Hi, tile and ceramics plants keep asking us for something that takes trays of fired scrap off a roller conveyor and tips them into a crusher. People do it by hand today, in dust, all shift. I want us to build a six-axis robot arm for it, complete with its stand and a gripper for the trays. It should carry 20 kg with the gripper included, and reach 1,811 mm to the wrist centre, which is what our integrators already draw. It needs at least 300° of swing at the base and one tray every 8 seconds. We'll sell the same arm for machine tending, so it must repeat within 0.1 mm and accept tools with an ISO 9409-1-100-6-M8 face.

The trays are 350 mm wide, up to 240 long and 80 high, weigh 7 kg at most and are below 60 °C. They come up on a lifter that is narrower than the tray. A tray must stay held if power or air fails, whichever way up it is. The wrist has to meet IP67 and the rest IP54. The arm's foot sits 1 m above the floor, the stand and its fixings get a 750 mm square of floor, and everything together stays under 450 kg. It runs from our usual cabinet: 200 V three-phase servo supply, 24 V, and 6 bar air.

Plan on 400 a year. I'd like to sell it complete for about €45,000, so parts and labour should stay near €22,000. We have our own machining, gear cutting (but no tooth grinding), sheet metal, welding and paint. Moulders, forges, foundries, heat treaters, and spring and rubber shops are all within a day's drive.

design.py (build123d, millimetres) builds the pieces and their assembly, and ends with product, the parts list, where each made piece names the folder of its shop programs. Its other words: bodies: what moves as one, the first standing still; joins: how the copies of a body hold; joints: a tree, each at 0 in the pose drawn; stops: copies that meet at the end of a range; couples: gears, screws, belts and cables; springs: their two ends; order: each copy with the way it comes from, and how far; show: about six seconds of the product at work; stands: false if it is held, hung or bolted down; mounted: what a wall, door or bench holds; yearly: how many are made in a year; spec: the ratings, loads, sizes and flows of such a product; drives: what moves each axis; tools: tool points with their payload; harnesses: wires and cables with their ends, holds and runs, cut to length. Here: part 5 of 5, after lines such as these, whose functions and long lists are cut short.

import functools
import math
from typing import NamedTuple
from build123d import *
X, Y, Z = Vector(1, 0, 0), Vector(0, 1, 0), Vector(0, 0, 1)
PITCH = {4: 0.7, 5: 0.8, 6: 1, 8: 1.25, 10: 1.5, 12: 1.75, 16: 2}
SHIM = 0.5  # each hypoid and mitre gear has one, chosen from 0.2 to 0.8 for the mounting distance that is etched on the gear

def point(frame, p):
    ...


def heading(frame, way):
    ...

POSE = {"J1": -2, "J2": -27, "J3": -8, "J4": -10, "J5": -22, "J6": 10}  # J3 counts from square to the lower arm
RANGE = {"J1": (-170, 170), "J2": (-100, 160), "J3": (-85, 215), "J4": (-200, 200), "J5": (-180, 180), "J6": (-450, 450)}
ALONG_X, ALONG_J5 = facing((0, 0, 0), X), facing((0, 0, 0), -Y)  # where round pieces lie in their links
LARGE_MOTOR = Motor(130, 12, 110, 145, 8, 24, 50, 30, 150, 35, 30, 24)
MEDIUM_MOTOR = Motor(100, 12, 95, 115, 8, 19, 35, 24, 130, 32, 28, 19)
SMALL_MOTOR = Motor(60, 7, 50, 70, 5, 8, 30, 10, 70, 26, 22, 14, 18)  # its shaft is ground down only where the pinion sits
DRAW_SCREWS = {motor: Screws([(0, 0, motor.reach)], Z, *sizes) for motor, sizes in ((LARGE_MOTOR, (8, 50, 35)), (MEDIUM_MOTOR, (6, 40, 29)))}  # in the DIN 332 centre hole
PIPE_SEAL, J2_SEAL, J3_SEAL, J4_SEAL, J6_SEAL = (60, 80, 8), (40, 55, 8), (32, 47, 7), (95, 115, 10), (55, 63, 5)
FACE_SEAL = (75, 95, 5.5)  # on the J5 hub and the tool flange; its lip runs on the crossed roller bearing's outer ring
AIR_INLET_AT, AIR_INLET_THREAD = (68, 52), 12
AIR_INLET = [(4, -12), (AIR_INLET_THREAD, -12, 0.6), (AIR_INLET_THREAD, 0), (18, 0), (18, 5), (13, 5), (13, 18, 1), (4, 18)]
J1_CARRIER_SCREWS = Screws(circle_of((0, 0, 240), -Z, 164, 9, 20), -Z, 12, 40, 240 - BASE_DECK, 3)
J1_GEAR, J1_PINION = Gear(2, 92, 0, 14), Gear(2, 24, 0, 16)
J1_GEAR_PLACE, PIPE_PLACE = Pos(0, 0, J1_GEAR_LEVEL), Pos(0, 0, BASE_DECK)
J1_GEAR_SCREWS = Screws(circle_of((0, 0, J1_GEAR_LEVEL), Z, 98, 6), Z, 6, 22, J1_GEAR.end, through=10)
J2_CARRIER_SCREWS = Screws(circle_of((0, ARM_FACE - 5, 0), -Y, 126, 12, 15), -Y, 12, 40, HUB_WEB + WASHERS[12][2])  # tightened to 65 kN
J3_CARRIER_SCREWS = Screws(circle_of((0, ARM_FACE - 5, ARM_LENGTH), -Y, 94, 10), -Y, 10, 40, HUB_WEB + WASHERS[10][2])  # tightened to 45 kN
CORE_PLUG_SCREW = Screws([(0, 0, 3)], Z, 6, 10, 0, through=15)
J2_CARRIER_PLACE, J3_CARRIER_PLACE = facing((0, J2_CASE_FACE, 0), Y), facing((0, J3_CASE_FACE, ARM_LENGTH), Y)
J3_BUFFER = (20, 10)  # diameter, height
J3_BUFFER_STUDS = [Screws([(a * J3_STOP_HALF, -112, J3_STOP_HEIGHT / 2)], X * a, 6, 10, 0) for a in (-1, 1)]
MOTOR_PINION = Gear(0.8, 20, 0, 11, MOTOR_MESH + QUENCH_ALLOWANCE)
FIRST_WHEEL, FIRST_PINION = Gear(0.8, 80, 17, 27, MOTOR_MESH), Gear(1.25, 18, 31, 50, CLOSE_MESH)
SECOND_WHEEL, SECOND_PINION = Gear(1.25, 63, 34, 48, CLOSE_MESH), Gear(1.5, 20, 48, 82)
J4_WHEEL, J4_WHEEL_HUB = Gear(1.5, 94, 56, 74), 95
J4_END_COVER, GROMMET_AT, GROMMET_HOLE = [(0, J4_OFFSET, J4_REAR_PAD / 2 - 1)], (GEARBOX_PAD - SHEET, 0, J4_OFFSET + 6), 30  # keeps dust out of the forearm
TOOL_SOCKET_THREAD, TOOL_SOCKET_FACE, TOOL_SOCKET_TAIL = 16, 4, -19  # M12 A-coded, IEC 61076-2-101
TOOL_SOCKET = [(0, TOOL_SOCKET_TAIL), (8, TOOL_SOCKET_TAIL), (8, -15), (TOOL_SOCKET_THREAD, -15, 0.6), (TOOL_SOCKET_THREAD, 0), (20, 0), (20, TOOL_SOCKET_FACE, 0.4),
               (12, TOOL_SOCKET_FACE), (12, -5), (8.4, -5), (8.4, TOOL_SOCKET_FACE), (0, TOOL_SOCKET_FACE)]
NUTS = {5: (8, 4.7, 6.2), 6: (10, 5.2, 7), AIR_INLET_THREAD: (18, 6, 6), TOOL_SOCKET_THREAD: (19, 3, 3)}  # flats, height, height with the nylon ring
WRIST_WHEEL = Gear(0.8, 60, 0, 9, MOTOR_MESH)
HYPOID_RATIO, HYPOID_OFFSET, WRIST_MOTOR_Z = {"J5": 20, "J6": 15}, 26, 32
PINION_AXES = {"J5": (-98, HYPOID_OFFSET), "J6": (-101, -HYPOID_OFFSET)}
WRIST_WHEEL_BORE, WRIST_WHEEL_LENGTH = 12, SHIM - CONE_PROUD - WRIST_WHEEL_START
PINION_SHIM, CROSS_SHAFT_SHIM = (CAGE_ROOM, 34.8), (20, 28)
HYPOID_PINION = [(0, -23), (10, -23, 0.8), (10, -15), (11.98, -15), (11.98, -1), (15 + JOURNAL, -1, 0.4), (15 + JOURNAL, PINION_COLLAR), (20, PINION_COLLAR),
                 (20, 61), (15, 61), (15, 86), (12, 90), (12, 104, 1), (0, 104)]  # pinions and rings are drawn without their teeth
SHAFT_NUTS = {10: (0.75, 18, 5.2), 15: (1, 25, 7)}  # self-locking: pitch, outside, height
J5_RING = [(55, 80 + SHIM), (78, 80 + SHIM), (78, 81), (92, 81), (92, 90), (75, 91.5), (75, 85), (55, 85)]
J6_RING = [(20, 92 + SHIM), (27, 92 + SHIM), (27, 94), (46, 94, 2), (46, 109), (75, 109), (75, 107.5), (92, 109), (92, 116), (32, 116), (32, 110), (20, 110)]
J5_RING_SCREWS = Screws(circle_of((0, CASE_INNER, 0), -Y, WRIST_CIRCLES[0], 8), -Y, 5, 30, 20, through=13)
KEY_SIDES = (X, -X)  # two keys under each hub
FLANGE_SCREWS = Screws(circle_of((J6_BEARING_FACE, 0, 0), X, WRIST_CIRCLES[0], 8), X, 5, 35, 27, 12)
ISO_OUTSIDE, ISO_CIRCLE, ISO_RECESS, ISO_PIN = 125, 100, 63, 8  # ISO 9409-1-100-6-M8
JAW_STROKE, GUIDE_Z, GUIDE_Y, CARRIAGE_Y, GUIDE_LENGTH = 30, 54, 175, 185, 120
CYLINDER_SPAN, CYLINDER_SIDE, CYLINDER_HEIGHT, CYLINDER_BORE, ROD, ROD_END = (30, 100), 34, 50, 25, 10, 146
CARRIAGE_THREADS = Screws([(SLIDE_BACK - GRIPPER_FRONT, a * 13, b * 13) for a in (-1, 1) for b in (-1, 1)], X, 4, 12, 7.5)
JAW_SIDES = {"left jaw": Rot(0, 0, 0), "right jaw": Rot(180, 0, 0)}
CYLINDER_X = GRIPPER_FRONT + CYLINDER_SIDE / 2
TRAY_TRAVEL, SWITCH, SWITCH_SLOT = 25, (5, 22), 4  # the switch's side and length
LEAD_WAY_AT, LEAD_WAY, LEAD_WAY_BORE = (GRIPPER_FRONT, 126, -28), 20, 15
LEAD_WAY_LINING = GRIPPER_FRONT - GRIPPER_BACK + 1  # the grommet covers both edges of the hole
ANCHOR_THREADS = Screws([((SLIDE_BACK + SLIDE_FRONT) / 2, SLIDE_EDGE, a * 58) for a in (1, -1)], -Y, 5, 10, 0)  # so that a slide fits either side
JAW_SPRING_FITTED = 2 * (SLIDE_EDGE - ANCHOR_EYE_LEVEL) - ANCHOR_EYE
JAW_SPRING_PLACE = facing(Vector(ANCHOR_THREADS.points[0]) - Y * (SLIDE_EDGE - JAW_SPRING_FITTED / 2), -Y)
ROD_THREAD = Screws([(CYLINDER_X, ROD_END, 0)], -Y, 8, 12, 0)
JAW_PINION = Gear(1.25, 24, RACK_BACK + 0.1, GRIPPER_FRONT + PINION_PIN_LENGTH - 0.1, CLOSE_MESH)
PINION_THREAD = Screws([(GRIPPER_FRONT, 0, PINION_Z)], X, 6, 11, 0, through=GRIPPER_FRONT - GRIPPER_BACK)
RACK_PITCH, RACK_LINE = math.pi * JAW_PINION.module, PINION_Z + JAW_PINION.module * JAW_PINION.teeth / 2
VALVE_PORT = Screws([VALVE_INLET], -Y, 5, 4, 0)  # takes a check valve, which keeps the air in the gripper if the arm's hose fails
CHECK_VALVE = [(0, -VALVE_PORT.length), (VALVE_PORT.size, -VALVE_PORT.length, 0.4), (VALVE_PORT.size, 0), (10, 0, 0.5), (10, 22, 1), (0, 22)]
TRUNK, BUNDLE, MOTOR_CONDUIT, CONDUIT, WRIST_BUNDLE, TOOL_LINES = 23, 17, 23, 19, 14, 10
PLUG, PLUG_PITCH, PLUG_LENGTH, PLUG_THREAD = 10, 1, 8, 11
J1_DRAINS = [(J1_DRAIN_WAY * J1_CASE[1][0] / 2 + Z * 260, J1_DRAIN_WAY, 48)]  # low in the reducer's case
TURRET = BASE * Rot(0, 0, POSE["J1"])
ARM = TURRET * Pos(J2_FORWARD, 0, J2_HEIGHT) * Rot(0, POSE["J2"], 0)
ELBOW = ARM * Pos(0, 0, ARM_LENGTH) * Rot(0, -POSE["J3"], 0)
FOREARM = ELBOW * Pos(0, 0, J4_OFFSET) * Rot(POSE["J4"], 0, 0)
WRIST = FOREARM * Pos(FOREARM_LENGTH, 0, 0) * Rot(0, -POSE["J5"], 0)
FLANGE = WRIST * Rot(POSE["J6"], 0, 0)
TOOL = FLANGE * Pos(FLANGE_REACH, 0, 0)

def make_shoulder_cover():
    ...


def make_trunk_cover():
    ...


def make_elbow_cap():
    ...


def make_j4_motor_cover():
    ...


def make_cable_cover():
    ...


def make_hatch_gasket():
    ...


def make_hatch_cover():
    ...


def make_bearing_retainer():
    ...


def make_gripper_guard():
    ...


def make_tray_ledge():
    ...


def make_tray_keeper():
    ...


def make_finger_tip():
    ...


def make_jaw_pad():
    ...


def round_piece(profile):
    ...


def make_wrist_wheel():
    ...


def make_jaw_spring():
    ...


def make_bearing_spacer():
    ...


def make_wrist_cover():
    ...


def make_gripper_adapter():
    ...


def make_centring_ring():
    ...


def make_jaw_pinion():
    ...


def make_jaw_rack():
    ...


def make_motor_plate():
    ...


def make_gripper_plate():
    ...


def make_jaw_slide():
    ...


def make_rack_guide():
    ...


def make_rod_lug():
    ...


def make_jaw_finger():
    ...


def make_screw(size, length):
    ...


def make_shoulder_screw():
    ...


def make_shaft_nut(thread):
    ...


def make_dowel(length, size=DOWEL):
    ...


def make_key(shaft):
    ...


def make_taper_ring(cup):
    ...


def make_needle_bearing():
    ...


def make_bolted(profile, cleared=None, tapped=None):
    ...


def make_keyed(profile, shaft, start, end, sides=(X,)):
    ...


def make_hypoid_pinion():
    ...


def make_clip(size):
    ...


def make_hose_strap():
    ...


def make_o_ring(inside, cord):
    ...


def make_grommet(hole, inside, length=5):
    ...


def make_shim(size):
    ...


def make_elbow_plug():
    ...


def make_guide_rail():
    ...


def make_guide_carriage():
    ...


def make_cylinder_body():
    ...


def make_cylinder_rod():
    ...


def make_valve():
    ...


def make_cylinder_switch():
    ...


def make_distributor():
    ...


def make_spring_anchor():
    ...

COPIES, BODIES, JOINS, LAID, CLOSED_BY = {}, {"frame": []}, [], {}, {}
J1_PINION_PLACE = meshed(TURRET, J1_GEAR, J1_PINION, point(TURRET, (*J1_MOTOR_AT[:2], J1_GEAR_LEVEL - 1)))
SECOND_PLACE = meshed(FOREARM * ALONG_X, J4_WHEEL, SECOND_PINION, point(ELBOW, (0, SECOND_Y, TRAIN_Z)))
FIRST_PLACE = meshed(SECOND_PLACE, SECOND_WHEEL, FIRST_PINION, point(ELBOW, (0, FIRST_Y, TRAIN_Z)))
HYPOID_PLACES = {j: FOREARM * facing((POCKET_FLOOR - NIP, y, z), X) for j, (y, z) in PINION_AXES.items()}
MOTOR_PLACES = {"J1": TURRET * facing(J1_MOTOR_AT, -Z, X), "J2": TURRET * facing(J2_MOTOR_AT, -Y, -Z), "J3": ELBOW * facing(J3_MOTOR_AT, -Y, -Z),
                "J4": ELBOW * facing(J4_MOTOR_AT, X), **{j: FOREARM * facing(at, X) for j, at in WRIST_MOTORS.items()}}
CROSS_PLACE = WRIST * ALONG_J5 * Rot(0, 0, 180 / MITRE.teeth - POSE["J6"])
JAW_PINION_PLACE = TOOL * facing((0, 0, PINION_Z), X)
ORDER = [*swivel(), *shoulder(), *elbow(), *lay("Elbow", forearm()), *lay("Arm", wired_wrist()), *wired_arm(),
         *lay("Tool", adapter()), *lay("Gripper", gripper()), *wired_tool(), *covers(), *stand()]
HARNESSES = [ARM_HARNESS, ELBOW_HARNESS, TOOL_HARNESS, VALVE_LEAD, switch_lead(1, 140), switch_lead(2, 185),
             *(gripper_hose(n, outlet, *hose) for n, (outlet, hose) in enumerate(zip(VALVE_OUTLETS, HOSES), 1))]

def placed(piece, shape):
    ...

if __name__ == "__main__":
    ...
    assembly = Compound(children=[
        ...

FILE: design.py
        *placed("J5 hypoid ring", make_bolted(J5_RING, J5_RING_SCREWS.within(ALONG_J5))),  # J5 hypoid ring
        *placed("J5 hypoid pinion", make_hypoid_pinion()),  # J5 hypoid pinion
        *placed("Pinion shim", make_shim(PINION_SHIM)),  # Pinion shim
        *placed("Taper bearing cup", make_taper_ring(cup=True)),  # Taper bearing cup
        *placed("Taper bearing cone", make_taper_ring(cup=False)),  # Taper bearing cone
        *placed("Bearing spacer", make_bearing_spacer()),  # Bearing spacer
        *placed("Needle bearing", make_needle_bearing()),  # Needle bearing
        *placed("Small key", make_key(WRIST_WHEEL_BORE)),  # Small key
        *placed("J6 hypoid pinion", make_hypoid_pinion()),  # J6 hypoid pinion
        *placed("J6 hypoid ring", make_keyed(J6_RING, *J6_RING[0], J6_RING[-1][1], KEY_SIDES)),  # J6 hypoid ring
        *placed("Shaft nut M15", make_shaft_nut(15)),  # Shaft nut M15
        *placed("O-ring 97x2", make_o_ring(97, 2)),  # O-ring 97x2
        *placed("Wrist cover", make_wrist_cover()),  # Wrist cover
        *placed("Bearing retainer", make_bearing_retainer()),  # Bearing retainer
        *placed("Wrist wheel", make_wrist_wheel()),  # Wrist wheel
        *placed("Shaft nut M10", make_shaft_nut(10)),  # Shaft nut M10
        *placed("Dowel 6x28", make_dowel(28)),  # Dowel 6x28
        *placed("Motor plate", make_motor_plate()),  # Motor plate
        *placed("Hose strap", make_hose_strap()),  # Hose strap
        *placed("Gripper adapter", make_gripper_adapter()),  # Gripper adapter
        *placed("Gripper plate", make_gripper_plate()),  # Gripper plate
        *placed("Centring ring", make_centring_ring()),  # Centring ring
        *placed("Dowel 8x20", make_dowel(20, ISO_PIN)),  # Dowel 8x20
        *placed("Rack guide", make_rack_guide()),  # Rack guide
        *placed("Jaw rack", make_jaw_rack()),  # Jaw rack
        *placed("Jaw pinion", make_jaw_pinion()),  # Jaw pinion
        *placed("Shoulder screw", make_shoulder_screw()),  # Shoulder screw
        *placed("Valve", make_valve()),  # Valve
        *placed("Check valve", round_piece(CHECK_VALVE)),  # Check valve
        *placed("Distributor", make_distributor()),  # Distributor
        *placed("Lead grommet", make_grommet(LEAD_WAY, LEAD_WAY_BORE, LEAD_WAY_LINING)),  # Lead grommet
        *placed("Cylinder switch", make_cylinder_switch()),  # Cylinder switch
        *placed("Spring anchor", make_spring_anchor()),  # Spring anchor
        *placed("Jaw spring", make_jaw_spring()),  # Jaw spring
        *placed("Cable clip 10", make_clip(TOOL_LINES)),  # Cable clip 10
        *placed("Guide rail", make_guide_rail()),  # Guide rail
        *placed("Guide carriage", make_guide_carriage()),  # Guide carriage
        *placed("Cylinder body", make_cylinder_body()),  # Cylinder body
        *placed("Cylinder rod", make_cylinder_rod()),  # Cylinder rod
        *placed("Rod lug", make_rod_lug()),  # Rod lug
        *placed("Jaw slide", make_jaw_slide()),  # Jaw slide
        *placed("Jaw finger", make_jaw_finger()),  # Jaw finger
        *placed("Jaw pad", make_jaw_pad()),  # Jaw pad
        *placed("Finger tip", make_finger_tip()),  # Finger tip
        *placed("Tray ledge", make_tray_ledge()),  # Tray ledge
        *placed("Tray keeper", make_tray_keeper()),  # Tray keeper
        *placed("Elbow plug", make_elbow_plug()),  # Elbow plug
        *placed("Shoulder cover", make_shoulder_cover()),  # Shoulder cover
        *placed("Trunk cover", make_trunk_cover()),  # Trunk cover
        *placed("Cable cover", make_cable_cover()),  # Cable cover
        *placed("Elbow cap", make_elbow_cap()),  # Elbow cap
        *placed("J4 motor cover", make_j4_motor_cover()),  # J4 motor cover
        *placed("Hatch gasket", make_hatch_gasket()),  # Hatch gasket
        *placed("Hatch cover", make_hatch_cover()),  # Hatch cover
        *placed("Gripper guard", make_gripper_guard()),  # Gripper guard
        *placed("Screw M4x10", make_screw(4, 10)),  # Screw M4x10
        *placed("Screw M4x12", make_screw(4, 12)),  # Screw M4x12
        *placed("Screw M4x16", make_screw(4, 16)),  # Screw M4x16
        *placed("Screw M4x20", make_screw(4, 20)),  # Screw M4x20
        *placed("Screw M4x30", make_screw(4, 30)),  # Screw M4x30
        *placed("Screw M4x45", make_screw(4, 45)),  # Screw M4x45
        *placed("Screw M5x10", make_screw(5, 10)),  # Screw M5x10
        *placed("Screw M5x12", make_screw(5, 12)),  # Screw M5x12
        *placed("Screw M5x14", make_screw(5, 14)),  # Screw M5x14
        *placed("Screw M5x16", make_screw(5, 16)),  # Screw M5x16
        *placed("Screw M5x18", make_screw(5, 18)),  # Screw M5x18
        *placed("Screw M5x20", make_screw(5, 20)),  # Screw M5x20
        *placed("Screw M5x30", make_screw(5, 30)),  # Screw M5x30
        *placed("Screw M5x35", make_screw(5, 35)),  # Screw M5x35
        *placed("Screw M6x10", make_screw(6, 10)),  # Screw M6x10
        *placed("Screw M6x14", make_screw(6, 14)),  # Screw M6x14
        *placed("Screw M6x16", make_screw(6, 16)),  # Screw M6x16
        *placed("Screw M6x20", make_screw(6, 20)),  # Screw M6x20
        *placed("Screw M6x22", make_screw(6, 22)),  # Screw M6x22
        *placed("Screw M6x40", make_screw(6, 40)),  # Screw M6x40
        *placed("Screw M6x45", make_screw(6, 45)),  # Screw M6x45
        *placed("Screw M6x55", make_screw(6, 55)),  # Screw M6x55
        *placed("Screw M8x25", make_screw(8, 25)),  # Screw M8x25
        *placed("Screw M8x30", make_screw(8, 30)),  # Screw M8x30
        *placed("Screw M8x35", make_screw(8, 35)),  # Screw M8x35
        *placed("Screw M8x50", make_screw(8, 50)),  # Screw M8x50
        *placed("Screw M8x80", make_screw(8, 80)),  # Screw M8x80
        *placed("Screw M10x40", make_screw(10, 40)),  # Screw M10x40
        *placed("Screw M10x45", make_screw(10, 45)),  # Screw M10x45
        *placed("Screw M12x40", make_screw(12, 40)),  # Screw M12x40
        *placed("Screw M12x65", make_screw(12, 65)),  # Screw M12x65
        *placed("Screw M16x45", make_screw(16, 45)),  # Screw M16x45
    ])

YELLOW, DARK_GREY, SLATE = "#e6d410 paint", "#2e302d paint", "#3a3c43 paint"
A356, BAR, SHEET_ALLOY = "aluminium A356", "aluminium 6061-T6", "aluminium 5052-H32"
S235, GEAR_STEEL, TEMPERED, C45 = "mild steel S235", "case-hardening steel 16MnCr5", "alloy steel 42CrMo4", "steel C45"
MADE = [
    (S235, SLATE, ["Stand top", "Stand leg", "Stand rail", "Stand foot"]),
    ("cast iron", DARK_GREY, ["Base"]),
    # The foundry delivers the links solution treated and aged to T6; that is not listed as a step
    (A356, YELLOW, ["Turret", "Lower arm", "Elbow housing", "Gear cover", "Forearm", "Wrist case", "Wrist head"]),
    (A356, YELLOW, ["Shoulder cover", "Trunk cover", "Elbow cap", "J4 motor cover"]),
    (SHEET_ALLOY, YELLOW, ["Cable cover", "Hatch cover"]),
    (BAR, YELLOW, ["Motor plate", "Wrist cover"]),
    (C45, YELLOW, ["Stop dog"]),
    (S235, "zinc steel", ["Connector plate", "Axis bracket", "Loop bracket", "Elbow bracket", "J4 end cover"]),
    ("structural steel S355", "blackened steel", ["Bearing retainer"]),
    ("steel DC01", "steel", ["Ring shim"]),
    (S235, "blackened steel", ["Tray ledge", "Tray keeper"]),
    (GEAR_STEEL, "ground steel", ["J1 centre gear", "J1 pinion", "Motor pinion", "J4 first shaft", "J4 second shaft", "J4 output wheel", "J4 scissor wheel"]),
    # The fast wheels are cut from bar of 30 HRC, whose flanks bear 750 MPa and get 560 at the motors' rated torque.
    # Against wear a heat treater then nitrides them 0.15 deep at 520 C; that is not listed as a step
    (TEMPERED, "steel", ["J4 first wheel", "J4 second wheel", "Wrist wheel"]),
    (C45, "blackened steel", ["Bearing spacer", "J5 hub", "Cross shaft spacer", "Tool flange", "Jaw rack", "J3 stop"]),
    (TEMPERED, "blackened steel", ["Cross shaft"]),
    ("spring steel", "steel", ["Scissor spring", "Jaw spring"]),
    ("phosphor bronze", "bronze", ["Jaw pinion"]),
    ("acetal (POM)", "black plastic", ["Rack guide"]),
    (BAR, "aluminium", ["Cable pipe", "J2 seal carrier", "J3 seal carrier", "Gripper adapter", "Gripper plate", "Centring ring", "Jaw slide", "Rod lug", "Jaw finger", "Finger tip"]),
    (SHEET_ALLOY, "aluminium", ["Gripper guard"]),
    ("rubber NBR", "black rubber", ["Hatch gasket"]),
    ("rubber NBR", "#e4e1c8 rubber", ["Jaw pad"]),
]


def female(screws):
    return [{"male": False, "d": screws.size, "pitch": PITCH[screws.size], "from": Vector(p), "to": Vector(p) - screws.way * screws.thread} for p in screws.points]


def plug_threads(plugs):
    return [{"male": False, "d": PLUG, "pitch": PLUG_PITCH, "from": at, "to": at - way * PLUG_THREAD} for at, way, _ in plugs]


def male(size, start, end, pitch=None):
    return [{"male": True, "d": size, "pitch": pitch or PITCH[size], "from": start, "to": end}]


def stud(screws):
    return male(screws.size, (0, 0, 0), Z * -screws.length)


def bought(name, *parts):
    """parts: piece, material, finish, grams, and its threads if it has any."""
    return {piece: {"bought": name, "material": material, "finish": finish, "grams": grams, **({"threads": threads[0]} if threads else {})} for piece, material, finish, grams, *threads in parts}


def bought_motor(size, motor, name, *grams):
    looks = [("stator", "steel", "black paint"), ("rotor", "steel", "ground steel"), ("brake", "steel", "black paint"), ("encoder", "PBT-GF30", "#c8201c plastic")]
    parts = bought(f"{name}, IP67, with shaft seal", *((f"{size} motor {part}", material, finish, g) for (part, material, finish), g in zip(looks, grams)))
    if motor in DRAW_SCREWS:
        parts[f"{size} motor rotor"]["threads"] = female(DRAW_SCREWS[motor])
    return parts


def bought_bearing(piece, name, outer, inner):
    return bought(name, (f"{piece} outer ring", *GROUND, outer), (f"{piece} inner ring", *GROUND, inner))


PIECES = {name: {"folder": name.lower().replace(" ", "_"), "material": material, "finish": finish} for material, finish, names in MADE for name in names}
GROUND, BLACK, RUBBER = ("bearing steel", "ground steel"), ("steel", "blackened steel"), ("rubber NBR", "black rubber")
BOUGHT = {
    **bought_motor("Large", LARGE_MOTOR, "AC servo motor 200 V 2.5 kW, 12 N m, 5000 rpm, flange 130, with 24 V spring brake and absolute encoder", 7600, 3000, 2000, 400),
    **bought_motor("Medium", MEDIUM_MOTOR, "AC servo motor 200 V 1.2 kW, 5 N m, 5000 rpm, flange 100, with 24 V spring brake and absolute encoder", 3900, 1500, 1100, 300),
    **bought_motor("Small", SMALL_MOTOR, "AC servo motor 200 V 400 W, 1.27 N m, 5000 rpm, flange 60, with 24 V spring brake and absolute encoder", 900, 300, 380, 120),
    **bought("hollow two-stage cycloidal reducer 293 across, 35 to 1, 1470 N m, with main bearings and seal", ("J1 reducer case", "steel", "black paint", 14500, plug_threads(J1_DRAINS)),
             ("J1 reducer carrier", *GROUND, 14500, female(J1_CARRIER_SCREWS)), ("J1 reducer input", *GROUND, 1100, female(J1_GEAR_SCREWS))),
    **bought("two-stage cycloidal reducer size 160N, 156 to 1, 1600 N m, with main bearings and seal", ("J2 reducer case", "steel", "black paint", 7400),
             ("J2 reducer carrier", *GROUND, 14700, female(J2_CARRIER_SCREWS.within(J2_CARRIER_PLACE))), ("J2 reducer input", *GROUND, 520)),
    **bought("two-stage cycloidal reducer size 60N, 141 to 1, 600 N m, with main bearings and seal", ("J3 reducer case", "steel", "black paint", 3200),
             ("J3 reducer carrier", *GROUND, 5700, female(J3_CARRIER_SCREWS.within(J3_CARRIER_PLACE))), ("J3 reducer input", *GROUND, 210)),
    # A gear maker cuts the hypoid sets and the mitre pair to order, and sells them as matched sets.
    **{piece: entry for joint, ratio in HYPOID_RATIO.items() for piece, entry in bought(
        f"hypoid reducer set {ratio} to 1, lapped ring 92 and pinion shaft, offset 26", (f"{joint} hypoid ring", *GROUND, 260),
        (f"{joint} hypoid pinion", *GROUND, 140, male(HYPOID_PINION[1][0], Z * HYPOID_PINION[1][1], Z * HYPOID_PINION[2][1], SHAFT_NUTS[10][0]))).items()},
    **bought("ground and lapped mitre gear, module 2, 44 teeth, matched to 0.02 backlash, bore 20 with two keyways", ("Driving mitre gear", *GROUND, 400)),
    **bought("ground and lapped mitre gear, module 2, 44 teeth, matched to 0.02 backlash, bore 55", ("Driven mitre gear", *GROUND, 470, female(FLANGE_SCREWS.within(ALONG_X)))),
    **bought_bearing("J1 input bearing", "thin section ball bearing 6814, 70 x 90 x 10", 80, 54),
    **bought_bearing("J4 shaft bearing", "deep groove ball bearing 10 x 26 x 8, static 1.96 kN", 13, 6),
    **bought_bearing("Cross shaft bearing", "angular contact ball bearing 7004 A, 20 x 42 x 12, flush ground for pairing, static 6.6 kN", 45, 24),
    **bought_bearing("J4 bearing", "bolted crossed roller bearing 70 x 140 x 16, static 38 kN", 800, 550),
    **bought_bearing("J5 bearing", "bolted crossed roller bearing 55 x 120 x 15, lip seals, static 29.5 kN", 631, 369),
    **bought_bearing("J6 bearing", "bolted crossed roller bearing 55 x 120 x 15, lip seals, blackened, static 29.5 kN", 631, 369),
    **bought("taper roller bearing, 15 x 35 x 11.75, 14.8 kN", ("Taper bearing cup", *GROUND, 22), ("Taper bearing cone", *GROUND, 32)),
    **bought("drawn cup needle bearing HK1512, 15 x 21 x 12", ("Needle bearing", *GROUND, 11)),
    **{piece: bought("rotary shaft seal {} x {} x {}, type A, nbr".format(*size), (piece, *RUBBER, grams))[piece] for piece, size, grams in (
        ("Pipe seal", PIPE_SEAL, 36), ("J2 input seal", J2_SEAL, 20), ("J3 input seal", J3_SEAL, 14), ("J4 seal", J4_SEAL, 70), ("J6 seal", J6_SEAL, 8))},
    **{f"Cable clip {size}": {"bought": f"cushioned harness clamp for {size} mm, one M6 tab", "material": "steel", "finish": "zinc steel", "grams": size}
       for size in (TRUNK, BUNDLE, MOTOR_CONDUIT, CONDUIT, WRIST_BUNDLE, TOOL_LINES)},
    **{piece: {"bought": piece.replace("Screw", "ISO4762"), "finish": "zinc steel" if "M4" in piece else "blackened steel"} for piece in COPIES if piece.startswith("Screw")},
    "Dowel 6x16": {"bought": "ISO2338 6x16"}, "Dowel 6x28": {"bought": "ISO2338 6x28"}, "Dowel 8x20": {"bought": "ISO2338 8x20"},
    "Washer": {"bought": "ISO7089 M16"}, "Washer M12": {"bought": "ISO7089 M12"}, "Washer M10": {"bought": "ISO7089 M10"},
    "Nut M5": {"bought": "ISO7040 M5"}, "Nut M6": {"bought": "ISO7040 M6"}, "Nut M12": {"bought": "ISO4035 M12x1"},
    **{f"Shaft nut M{size}": {"bought": f"self-locking slotted bearing nut M{size}x{pitch}", "material": "steel", "finish": "steel", "grams": {10: 6, 15: 15}[size],
                              "threads": [{"male": False, "d": size, "pitch": pitch, "from": (0, 0, 0), "to": Z * height}]} for size, (pitch, _, height) in SHAFT_NUTS.items()},
    **bought("square-ended parallel key DIN 6885 B 6 x 6 x 12", ("Square key", "steel", "steel", 3)),
    **bought("serrated lock washer DIN 6798 A 5.3", ("Earth lock washer", "steel", "zinc steel", 0.3)),
    **bought("parallel key DIN 6885 A 5 x 5 x 10", ("Key", "steel", "steel", 2)),
    **bought("parallel key DIN 6885 A 4 x 4 x 10", ("Small key", "steel", "steel", 1)),
    **bought("taper screw plug DIN906 M10x1", ("Grease plug", *BLACK, 4, male(PLUG, (0, 0, 0), (0, 0, -PLUG_LENGTH), PLUG_PITCH))),
    **bought("expanding rubber plug 44 with cap, M6", ("Core plug", "rubber NBR", YELLOW, 35, female(CORE_PLUG_SCREW))),
    **bought("stop buffer 40 x 42, rubber sleeve on a steel core with a 25 pilot, counterbored for M12", ("Buffer", "steel", "black rubber", 250)),
    **bought("rubber stop buffer {} x {} on a steel plate, with M6 stud".format(*J3_BUFFER), ("J3 buffer", *RUBBER, 10, stud(J3_BUFFER_STUDS[0]))),
    **bought("heavy slotted spring pin 20 x 80, spring steel", ("Stop pin", *BLACK, 122)),
    **bought("stainless shaft wear sleeve for 95 mm, wall 0.28", ("Wear sleeve", "stainless steel", "steel", 9)),
    **bought("flanged rubber cable bush for a 30 mm hole", ("Cable bush", *RUBBER, 4)),
    **bought(f"split rubber grommet for a {GROMMET_HOLE} mm hole", ("Grommet", *RUBBER, 5)),
    **bought(f"rubber sleeve grommet for a {LEAD_WAY} mm hole, {LEAD_WAY_LINING} long", ("Lead grommet", *RUBBER, 3)),
    **bought("rubber-coated sealing cap 50 x 10", ("Sealing cap", *RUBBER, 14)),
    **bought("axial face seal in a steel case, {} x {} x {}, nbr".format(*FACE_SEAL), ("Face seal", *RUBBER, 18)),
    **bought("shoulder screw 8 x 30, M6, ISO 7379, 12.9", ("Shoulder screw", "alloy steel 12.9", "blackened steel", 19, male(PINION_THREAD.size, Z * -2.6, Z * -PINION_THREAD.length))),
    **bought("shim ring for a bearing's outer ring, {} x {} x {}".format(*PINION_SHIM, SHIM), ("Pinion shim", "steel", "steel", 0.6)),
    **bought("shim ring DIN 988 20 x 28 x 0.5", ("Cross shaft shim", "steel", "steel", 1.2)),
    **{piece: {"bought": piece.replace("O-ring", "ORING"), "material": RUBBER[0], "finish": RUBBER[1]} for piece in COPIES if piece.startswith("O-ring")},
    **bought("hook-and-loop hose strap 32 wide, with conduit eye", ("Hose strap", *RUBBER, 70)),
    **bought("heavy-duty modular bulkhead socket size 16B with gasket and two levers, 12 contacts 40 A, 12 contacts 250 V 10 A, leading earth on the frame", ("Base socket", "aluminium", "grey paint", 280)),
    **bought("heavy-duty bulkhead socket size 16B with gasket and two levers, 72 crimp contacts 250 V 10 A", ("Signal socket", "aluminium", "grey paint", 250)),
    **bought("heavy-duty modular connector size 10B, surface socket and latched hood, 4 contacts 40 A, 12 contacts 250 V 10 A, 36 signal contacts 4 A, earth on the frame",
             ("Elbow socket", "aluminium", "#77737a paint", 330), ("Elbow plug", "aluminium", "#98949a paint", 260)),
    **bought("encoder battery box with four 1.5 V cells, 6 V, with resettable fuse 0.5 A and solder tags", ("Battery box", "ABS", "black plastic", 170)),
    **{f"Air {end}": bought(f"bulkhead push-in fitting M12x1 for 4 mm hose, as {end}", (end, "brass", "nickel", 22, male(AIR_INLET_THREAD, (0, 0, 0), Z * AIR_INLET[0][1], 1)))[end] for end in ("inlet", "outlet")},
    **bought("circular connector M12 A, 8 pins, panel, front mount, 30 V, 2 A", ("Tool socket", "brass", "nickel", 20, male(TOOL_SOCKET_THREAD, (0, 0, 0), Z * TOOL_SOCKET[3][1], 1.5))),
    **bought("brass lock nut M16x1.5", ("Tool socket nut", "brass", "nickel", 3, [{"male": False, "d": TOOL_SOCKET_THREAD, "pitch": 1.5, "from": (0, 0, 0), "to": Z * NUTS[TOOL_SOCKET_THREAD][1]}])),
    **bought("passive sensor and actuator distributor 24 V, three M8 ports, M12 inlet with 8 pins", ("Distributor", "PBT-GF30", "black plastic", 70)),
    **bought("magnetic cylinder switch 24 V PNP for a 4 mm round slot, with clamp screw, lead and M8 plug", ("Cylinder switch", "PA6", "black plastic", 2)),
    **bought("spring anchor with eye, M5", ("Spring anchor", *BLACK, 4, stud(ANCHOR_THREADS))),
    **bought("check valve M5 with push-in fitting for 4 mm hose", ("Check valve", "brass", "nickel", 8, stud(VALVE_PORT))),
    **bought("profile rail and carriage 15, standard, 120 long, 11.4 kN", ("Guide rail", *GROUND, 175), ("Guide carriage", *GROUND, 180, female(CARRIAGE_THREADS))),
    **bought("free-mount air cylinder 25 x 30, double acting, 250 N at 6 bar, with piston magnet and push-in fittings", ("Cylinder body", "aluminium", "aluminium", 240),
             ("Cylinder rod", "steel", "chrome", 60, male(ROD_THREAD.size, (CYLINDER_X, ROD_END, 0), (CYLINDER_X, ROD_END + ROD_THREAD.length, 0)))),
    # The valve's spring closes the jaws, so a tray stays held without power. Without supply the check valve holds the air, and without air the jaw spring holds.
    **bought("5/2 solenoid valve 24 V 1 W, spring return, on a twin-outlet sub-base, with push-in fittings", ("Valve", "aluminium", "aluminium", 190, female(VALVE_PORT))),
}


def hinge(name, on, moves, frame, axis=Z):
    limits = {"range": [end - POSE[name] for end in RANGE[name]]} if name in RANGE else {}
    return {"name": name, "type": "hinge", "on": on, "moves": moves, "at": frame.position, "axis": heading(frame, axis), **limits}


def couple(follows, drive, ratio, follower, driver, **more):
    return {"follows": follows, "drive": drive, "ratio": ratio, "between": [follower, driver], **more}


def drive(joint, motor, copy, rated, peak, speed, **more):
    return {"joint": joint, "by": [f"{motor} motor stator-{copy}", f"{motor} motor rotor-{copy}"], "rated": rated, "peak": peak, "speed": speed, "brake": True, **more}


def jaws(travel):
    return {name: travel for name in JAW_SIDES}


product = {
    "name": "Six-axis handling robot, 20 kg, with stand and tray gripper",
    "yearly": 400,
    "pieces": {**PIECES, **BOUGHT},
    "bodies": BODIES,
    "joins": JOINS,
    "joints": [
        hinge("J1", "frame", "turret", TURRET),
        hinge("J2", "turret", "arm", ARM, Y),
        hinge("J3", "arm", "elbow", ELBOW, -Y),
        hinge("J4", "elbow", "forearm", FOREARM, X),
        hinge("J5", "forearm", "head", WRIST, -Y),
        hinge("J6", "head", "flange", FLANGE, X),
        hinge("J1 input", "turret", "J1 input", TURRET * J1_GEAR_PLACE),
        hinge("J1 rotor", "turret", "J1 rotor", J1_PINION_PLACE),
        hinge("J2 rotor", "turret", "J2 rotor", MOTOR_PLACES["J2"], -Z),
        hinge("J3 rotor", "elbow", "J3 rotor", MOTOR_PLACES["J3"]),
        hinge("J4 second shaft", "elbow", "J4 second shaft", SECOND_PLACE),
        hinge("J4 first shaft", "elbow", "J4 first shaft", FIRST_PLACE),
        hinge("J4 rotor", "elbow", "J4 rotor", MOTOR_PLACES["J4"]),
        hinge("cross shaft", "head", "cross shaft", CROSS_PLACE),
        *(hinge(f"{j} pinion", "forearm", f"{j} pinion", HYPOID_PLACES[j]) for j in PINION_AXES),
        *(hinge(f"{j} rotor", "forearm", f"{j} rotor", MOTOR_PLACES[j]) for j in PINION_AXES),
        *({"name": name, "type": "slide", "on": "flange", "moves": name, "at": point(TOOL * side, (CYLINDER_X, ROD_END, 0)), "axis": heading(TOOL * side, -Y), "range": [0, JAW_STROKE]}
          for name, side in JAW_SIDES.items()),
        hinge("jaw pinion", "flange", "jaw pinion", JAW_PINION_PLACE * Pos(0, 0, JAW_PINION.start)),
    ],
    # The axes end on software limits. The J1 stop pins and the J2 and J3 buffers lie just beyond them and are not listed as stops
    "stops": [{"joint": name, "at": end, "between": [f"Cylinder rod-{n}", f"Cylinder body-{n}"]} for n, name in enumerate(JAW_SIDES, 1) for end in (0, JAW_STROKE)],
    "couples": [
        couple("J1 input", "J1", -35, "J1 reducer input-1", "J1 reducer carrier-1", unit=True),
        couple("J1 rotor", "J1 input", -J1_GEAR.teeth / J1_PINION.teeth, "J1 pinion-1", "J1 centre gear-1"),
        couple("J2 rotor", "J2", 156, "J2 reducer input-1", "J2 reducer carrier-1", unit=True),
        couple("J3 rotor", "J3", -141, "J3 reducer input-1", "J3 reducer carrier-1", unit=True),
        couple("J4 second shaft", "J4", -J4_WHEEL.teeth / SECOND_PINION.teeth, "J4 second shaft-1", "J4 output wheel-1"),
        couple("J4 first shaft", "J4 second shaft", -SECOND_WHEEL.teeth / FIRST_PINION.teeth, "J4 first shaft-1", "J4 second wheel-1"),
        couple("J4 rotor", "J4 first shaft", -FIRST_WHEEL.teeth / MOTOR_PINION.teeth, "Motor pinion-1", "J4 first wheel-1"),
        couple("J5 pinion", "J5", HYPOID_RATIO["J5"], "J5 hypoid pinion-1", "J5 hypoid ring-1", unit=True),
        couple("J5 rotor", "J5 pinion", -WRIST_WHEEL.teeth / MOTOR_PINION.teeth, "Motor pinion-2", "Wrist wheel-1"),
        couple("cross shaft", "J6", -1, "Driving mitre gear-1", "Driven mitre gear-1"),
        # The J6 ring also turns with the head, so its pinion and motor follow J5 as well; a couple names one drive only
        couple("J6 pinion", "cross shaft", HYPOID_RATIO["J6"], "J6 hypoid pinion-1", "J6 hypoid ring-1", unit=True),
        couple("J6 rotor", "J6 pinion", -WRIST_WHEEL.teeth / MOTOR_PINION.teeth, "Motor pinion-3", "Wrist wheel-2"),
        couple("jaw pinion", "left jaw", 360 / (RACK_PITCH * JAW_PINION.teeth), "Jaw pinion-1", "Jaw rack-1"),
        couple("right jaw", "jaw pinion", RACK_PITCH * JAW_PINION.teeth / 360, "Jaw rack-2", "Jaw pinion-1"),
    ],
    "springs": [{"copy": "Jaw spring-1", "from": ["left jaw", point(TOOL * JAW_SPRING_PLACE, (0, 0, 0))], "to": ["right jaw", point(TOOL * JAW_SPRING_PLACE, Z * JAW_SPRING_FITTED)]}],
    "drives": [  # rated: motor torque x ratio x efficiency; peak: the amplifier's current limit, set to what gears, keys and bearings bear
        drive("J1", "Large", 1, 1200, 3000, 195),
        drive("J2", "Large", 2, 1490, 3000, 175),
        drive("J3", "Medium", 1, 560, 1500, 180),
        drive("J4", "Small", 1, 76, 140, 360),
        drive("J5", "Small", 2, 56, 120, 360),
        drive("J6", "Small", 3, 42, 60, 550, **{"with": "J5"}),
        *({"joint": name, "by": [f"Cylinder body-{n}", f"Cylinder rod-{n}"], "rated": 245, "peak": 290, "speed": 150} for n, name in enumerate(JAW_SIDES, 1)),
    ],
    "tools": [{"on": "Tool flange-1", "at": TOOL.position, "payload_kg": 20}],
    "harnesses": HARNESSES,
    "order": ORDER,
    "show": [
        {"move": {"J1": 60, "J2": 62, "J3": 18, "J4": 10, "J5": 47, "J6": -10}, "seconds": 1.4},
        {"move": jaws(TRAY_TRAVEL), "seconds": 0.4},
        {"move": {"J1": 115, "J2": 42, "J3": 48, "J4": -35, "J5": -12, "J6": 30}, "seconds": 1.2},
        {"move": {"J6": 210}, "seconds": 0.9},
        {"move": {"J6": 30}, "seconds": 0.7},
        {"move": {**dict.fromkeys(POSE, 0), **jaws(0)}, "seconds": 1.6},
    ],
    "stands": False,
    "mounted": [f"Stand foot-{n}" for n in range(1, 5)],
    "spec": {"grams": 385000, "volts": 200},  # the pieces' 379 kg, and an estimated 6 for cables, hoses and grease
}
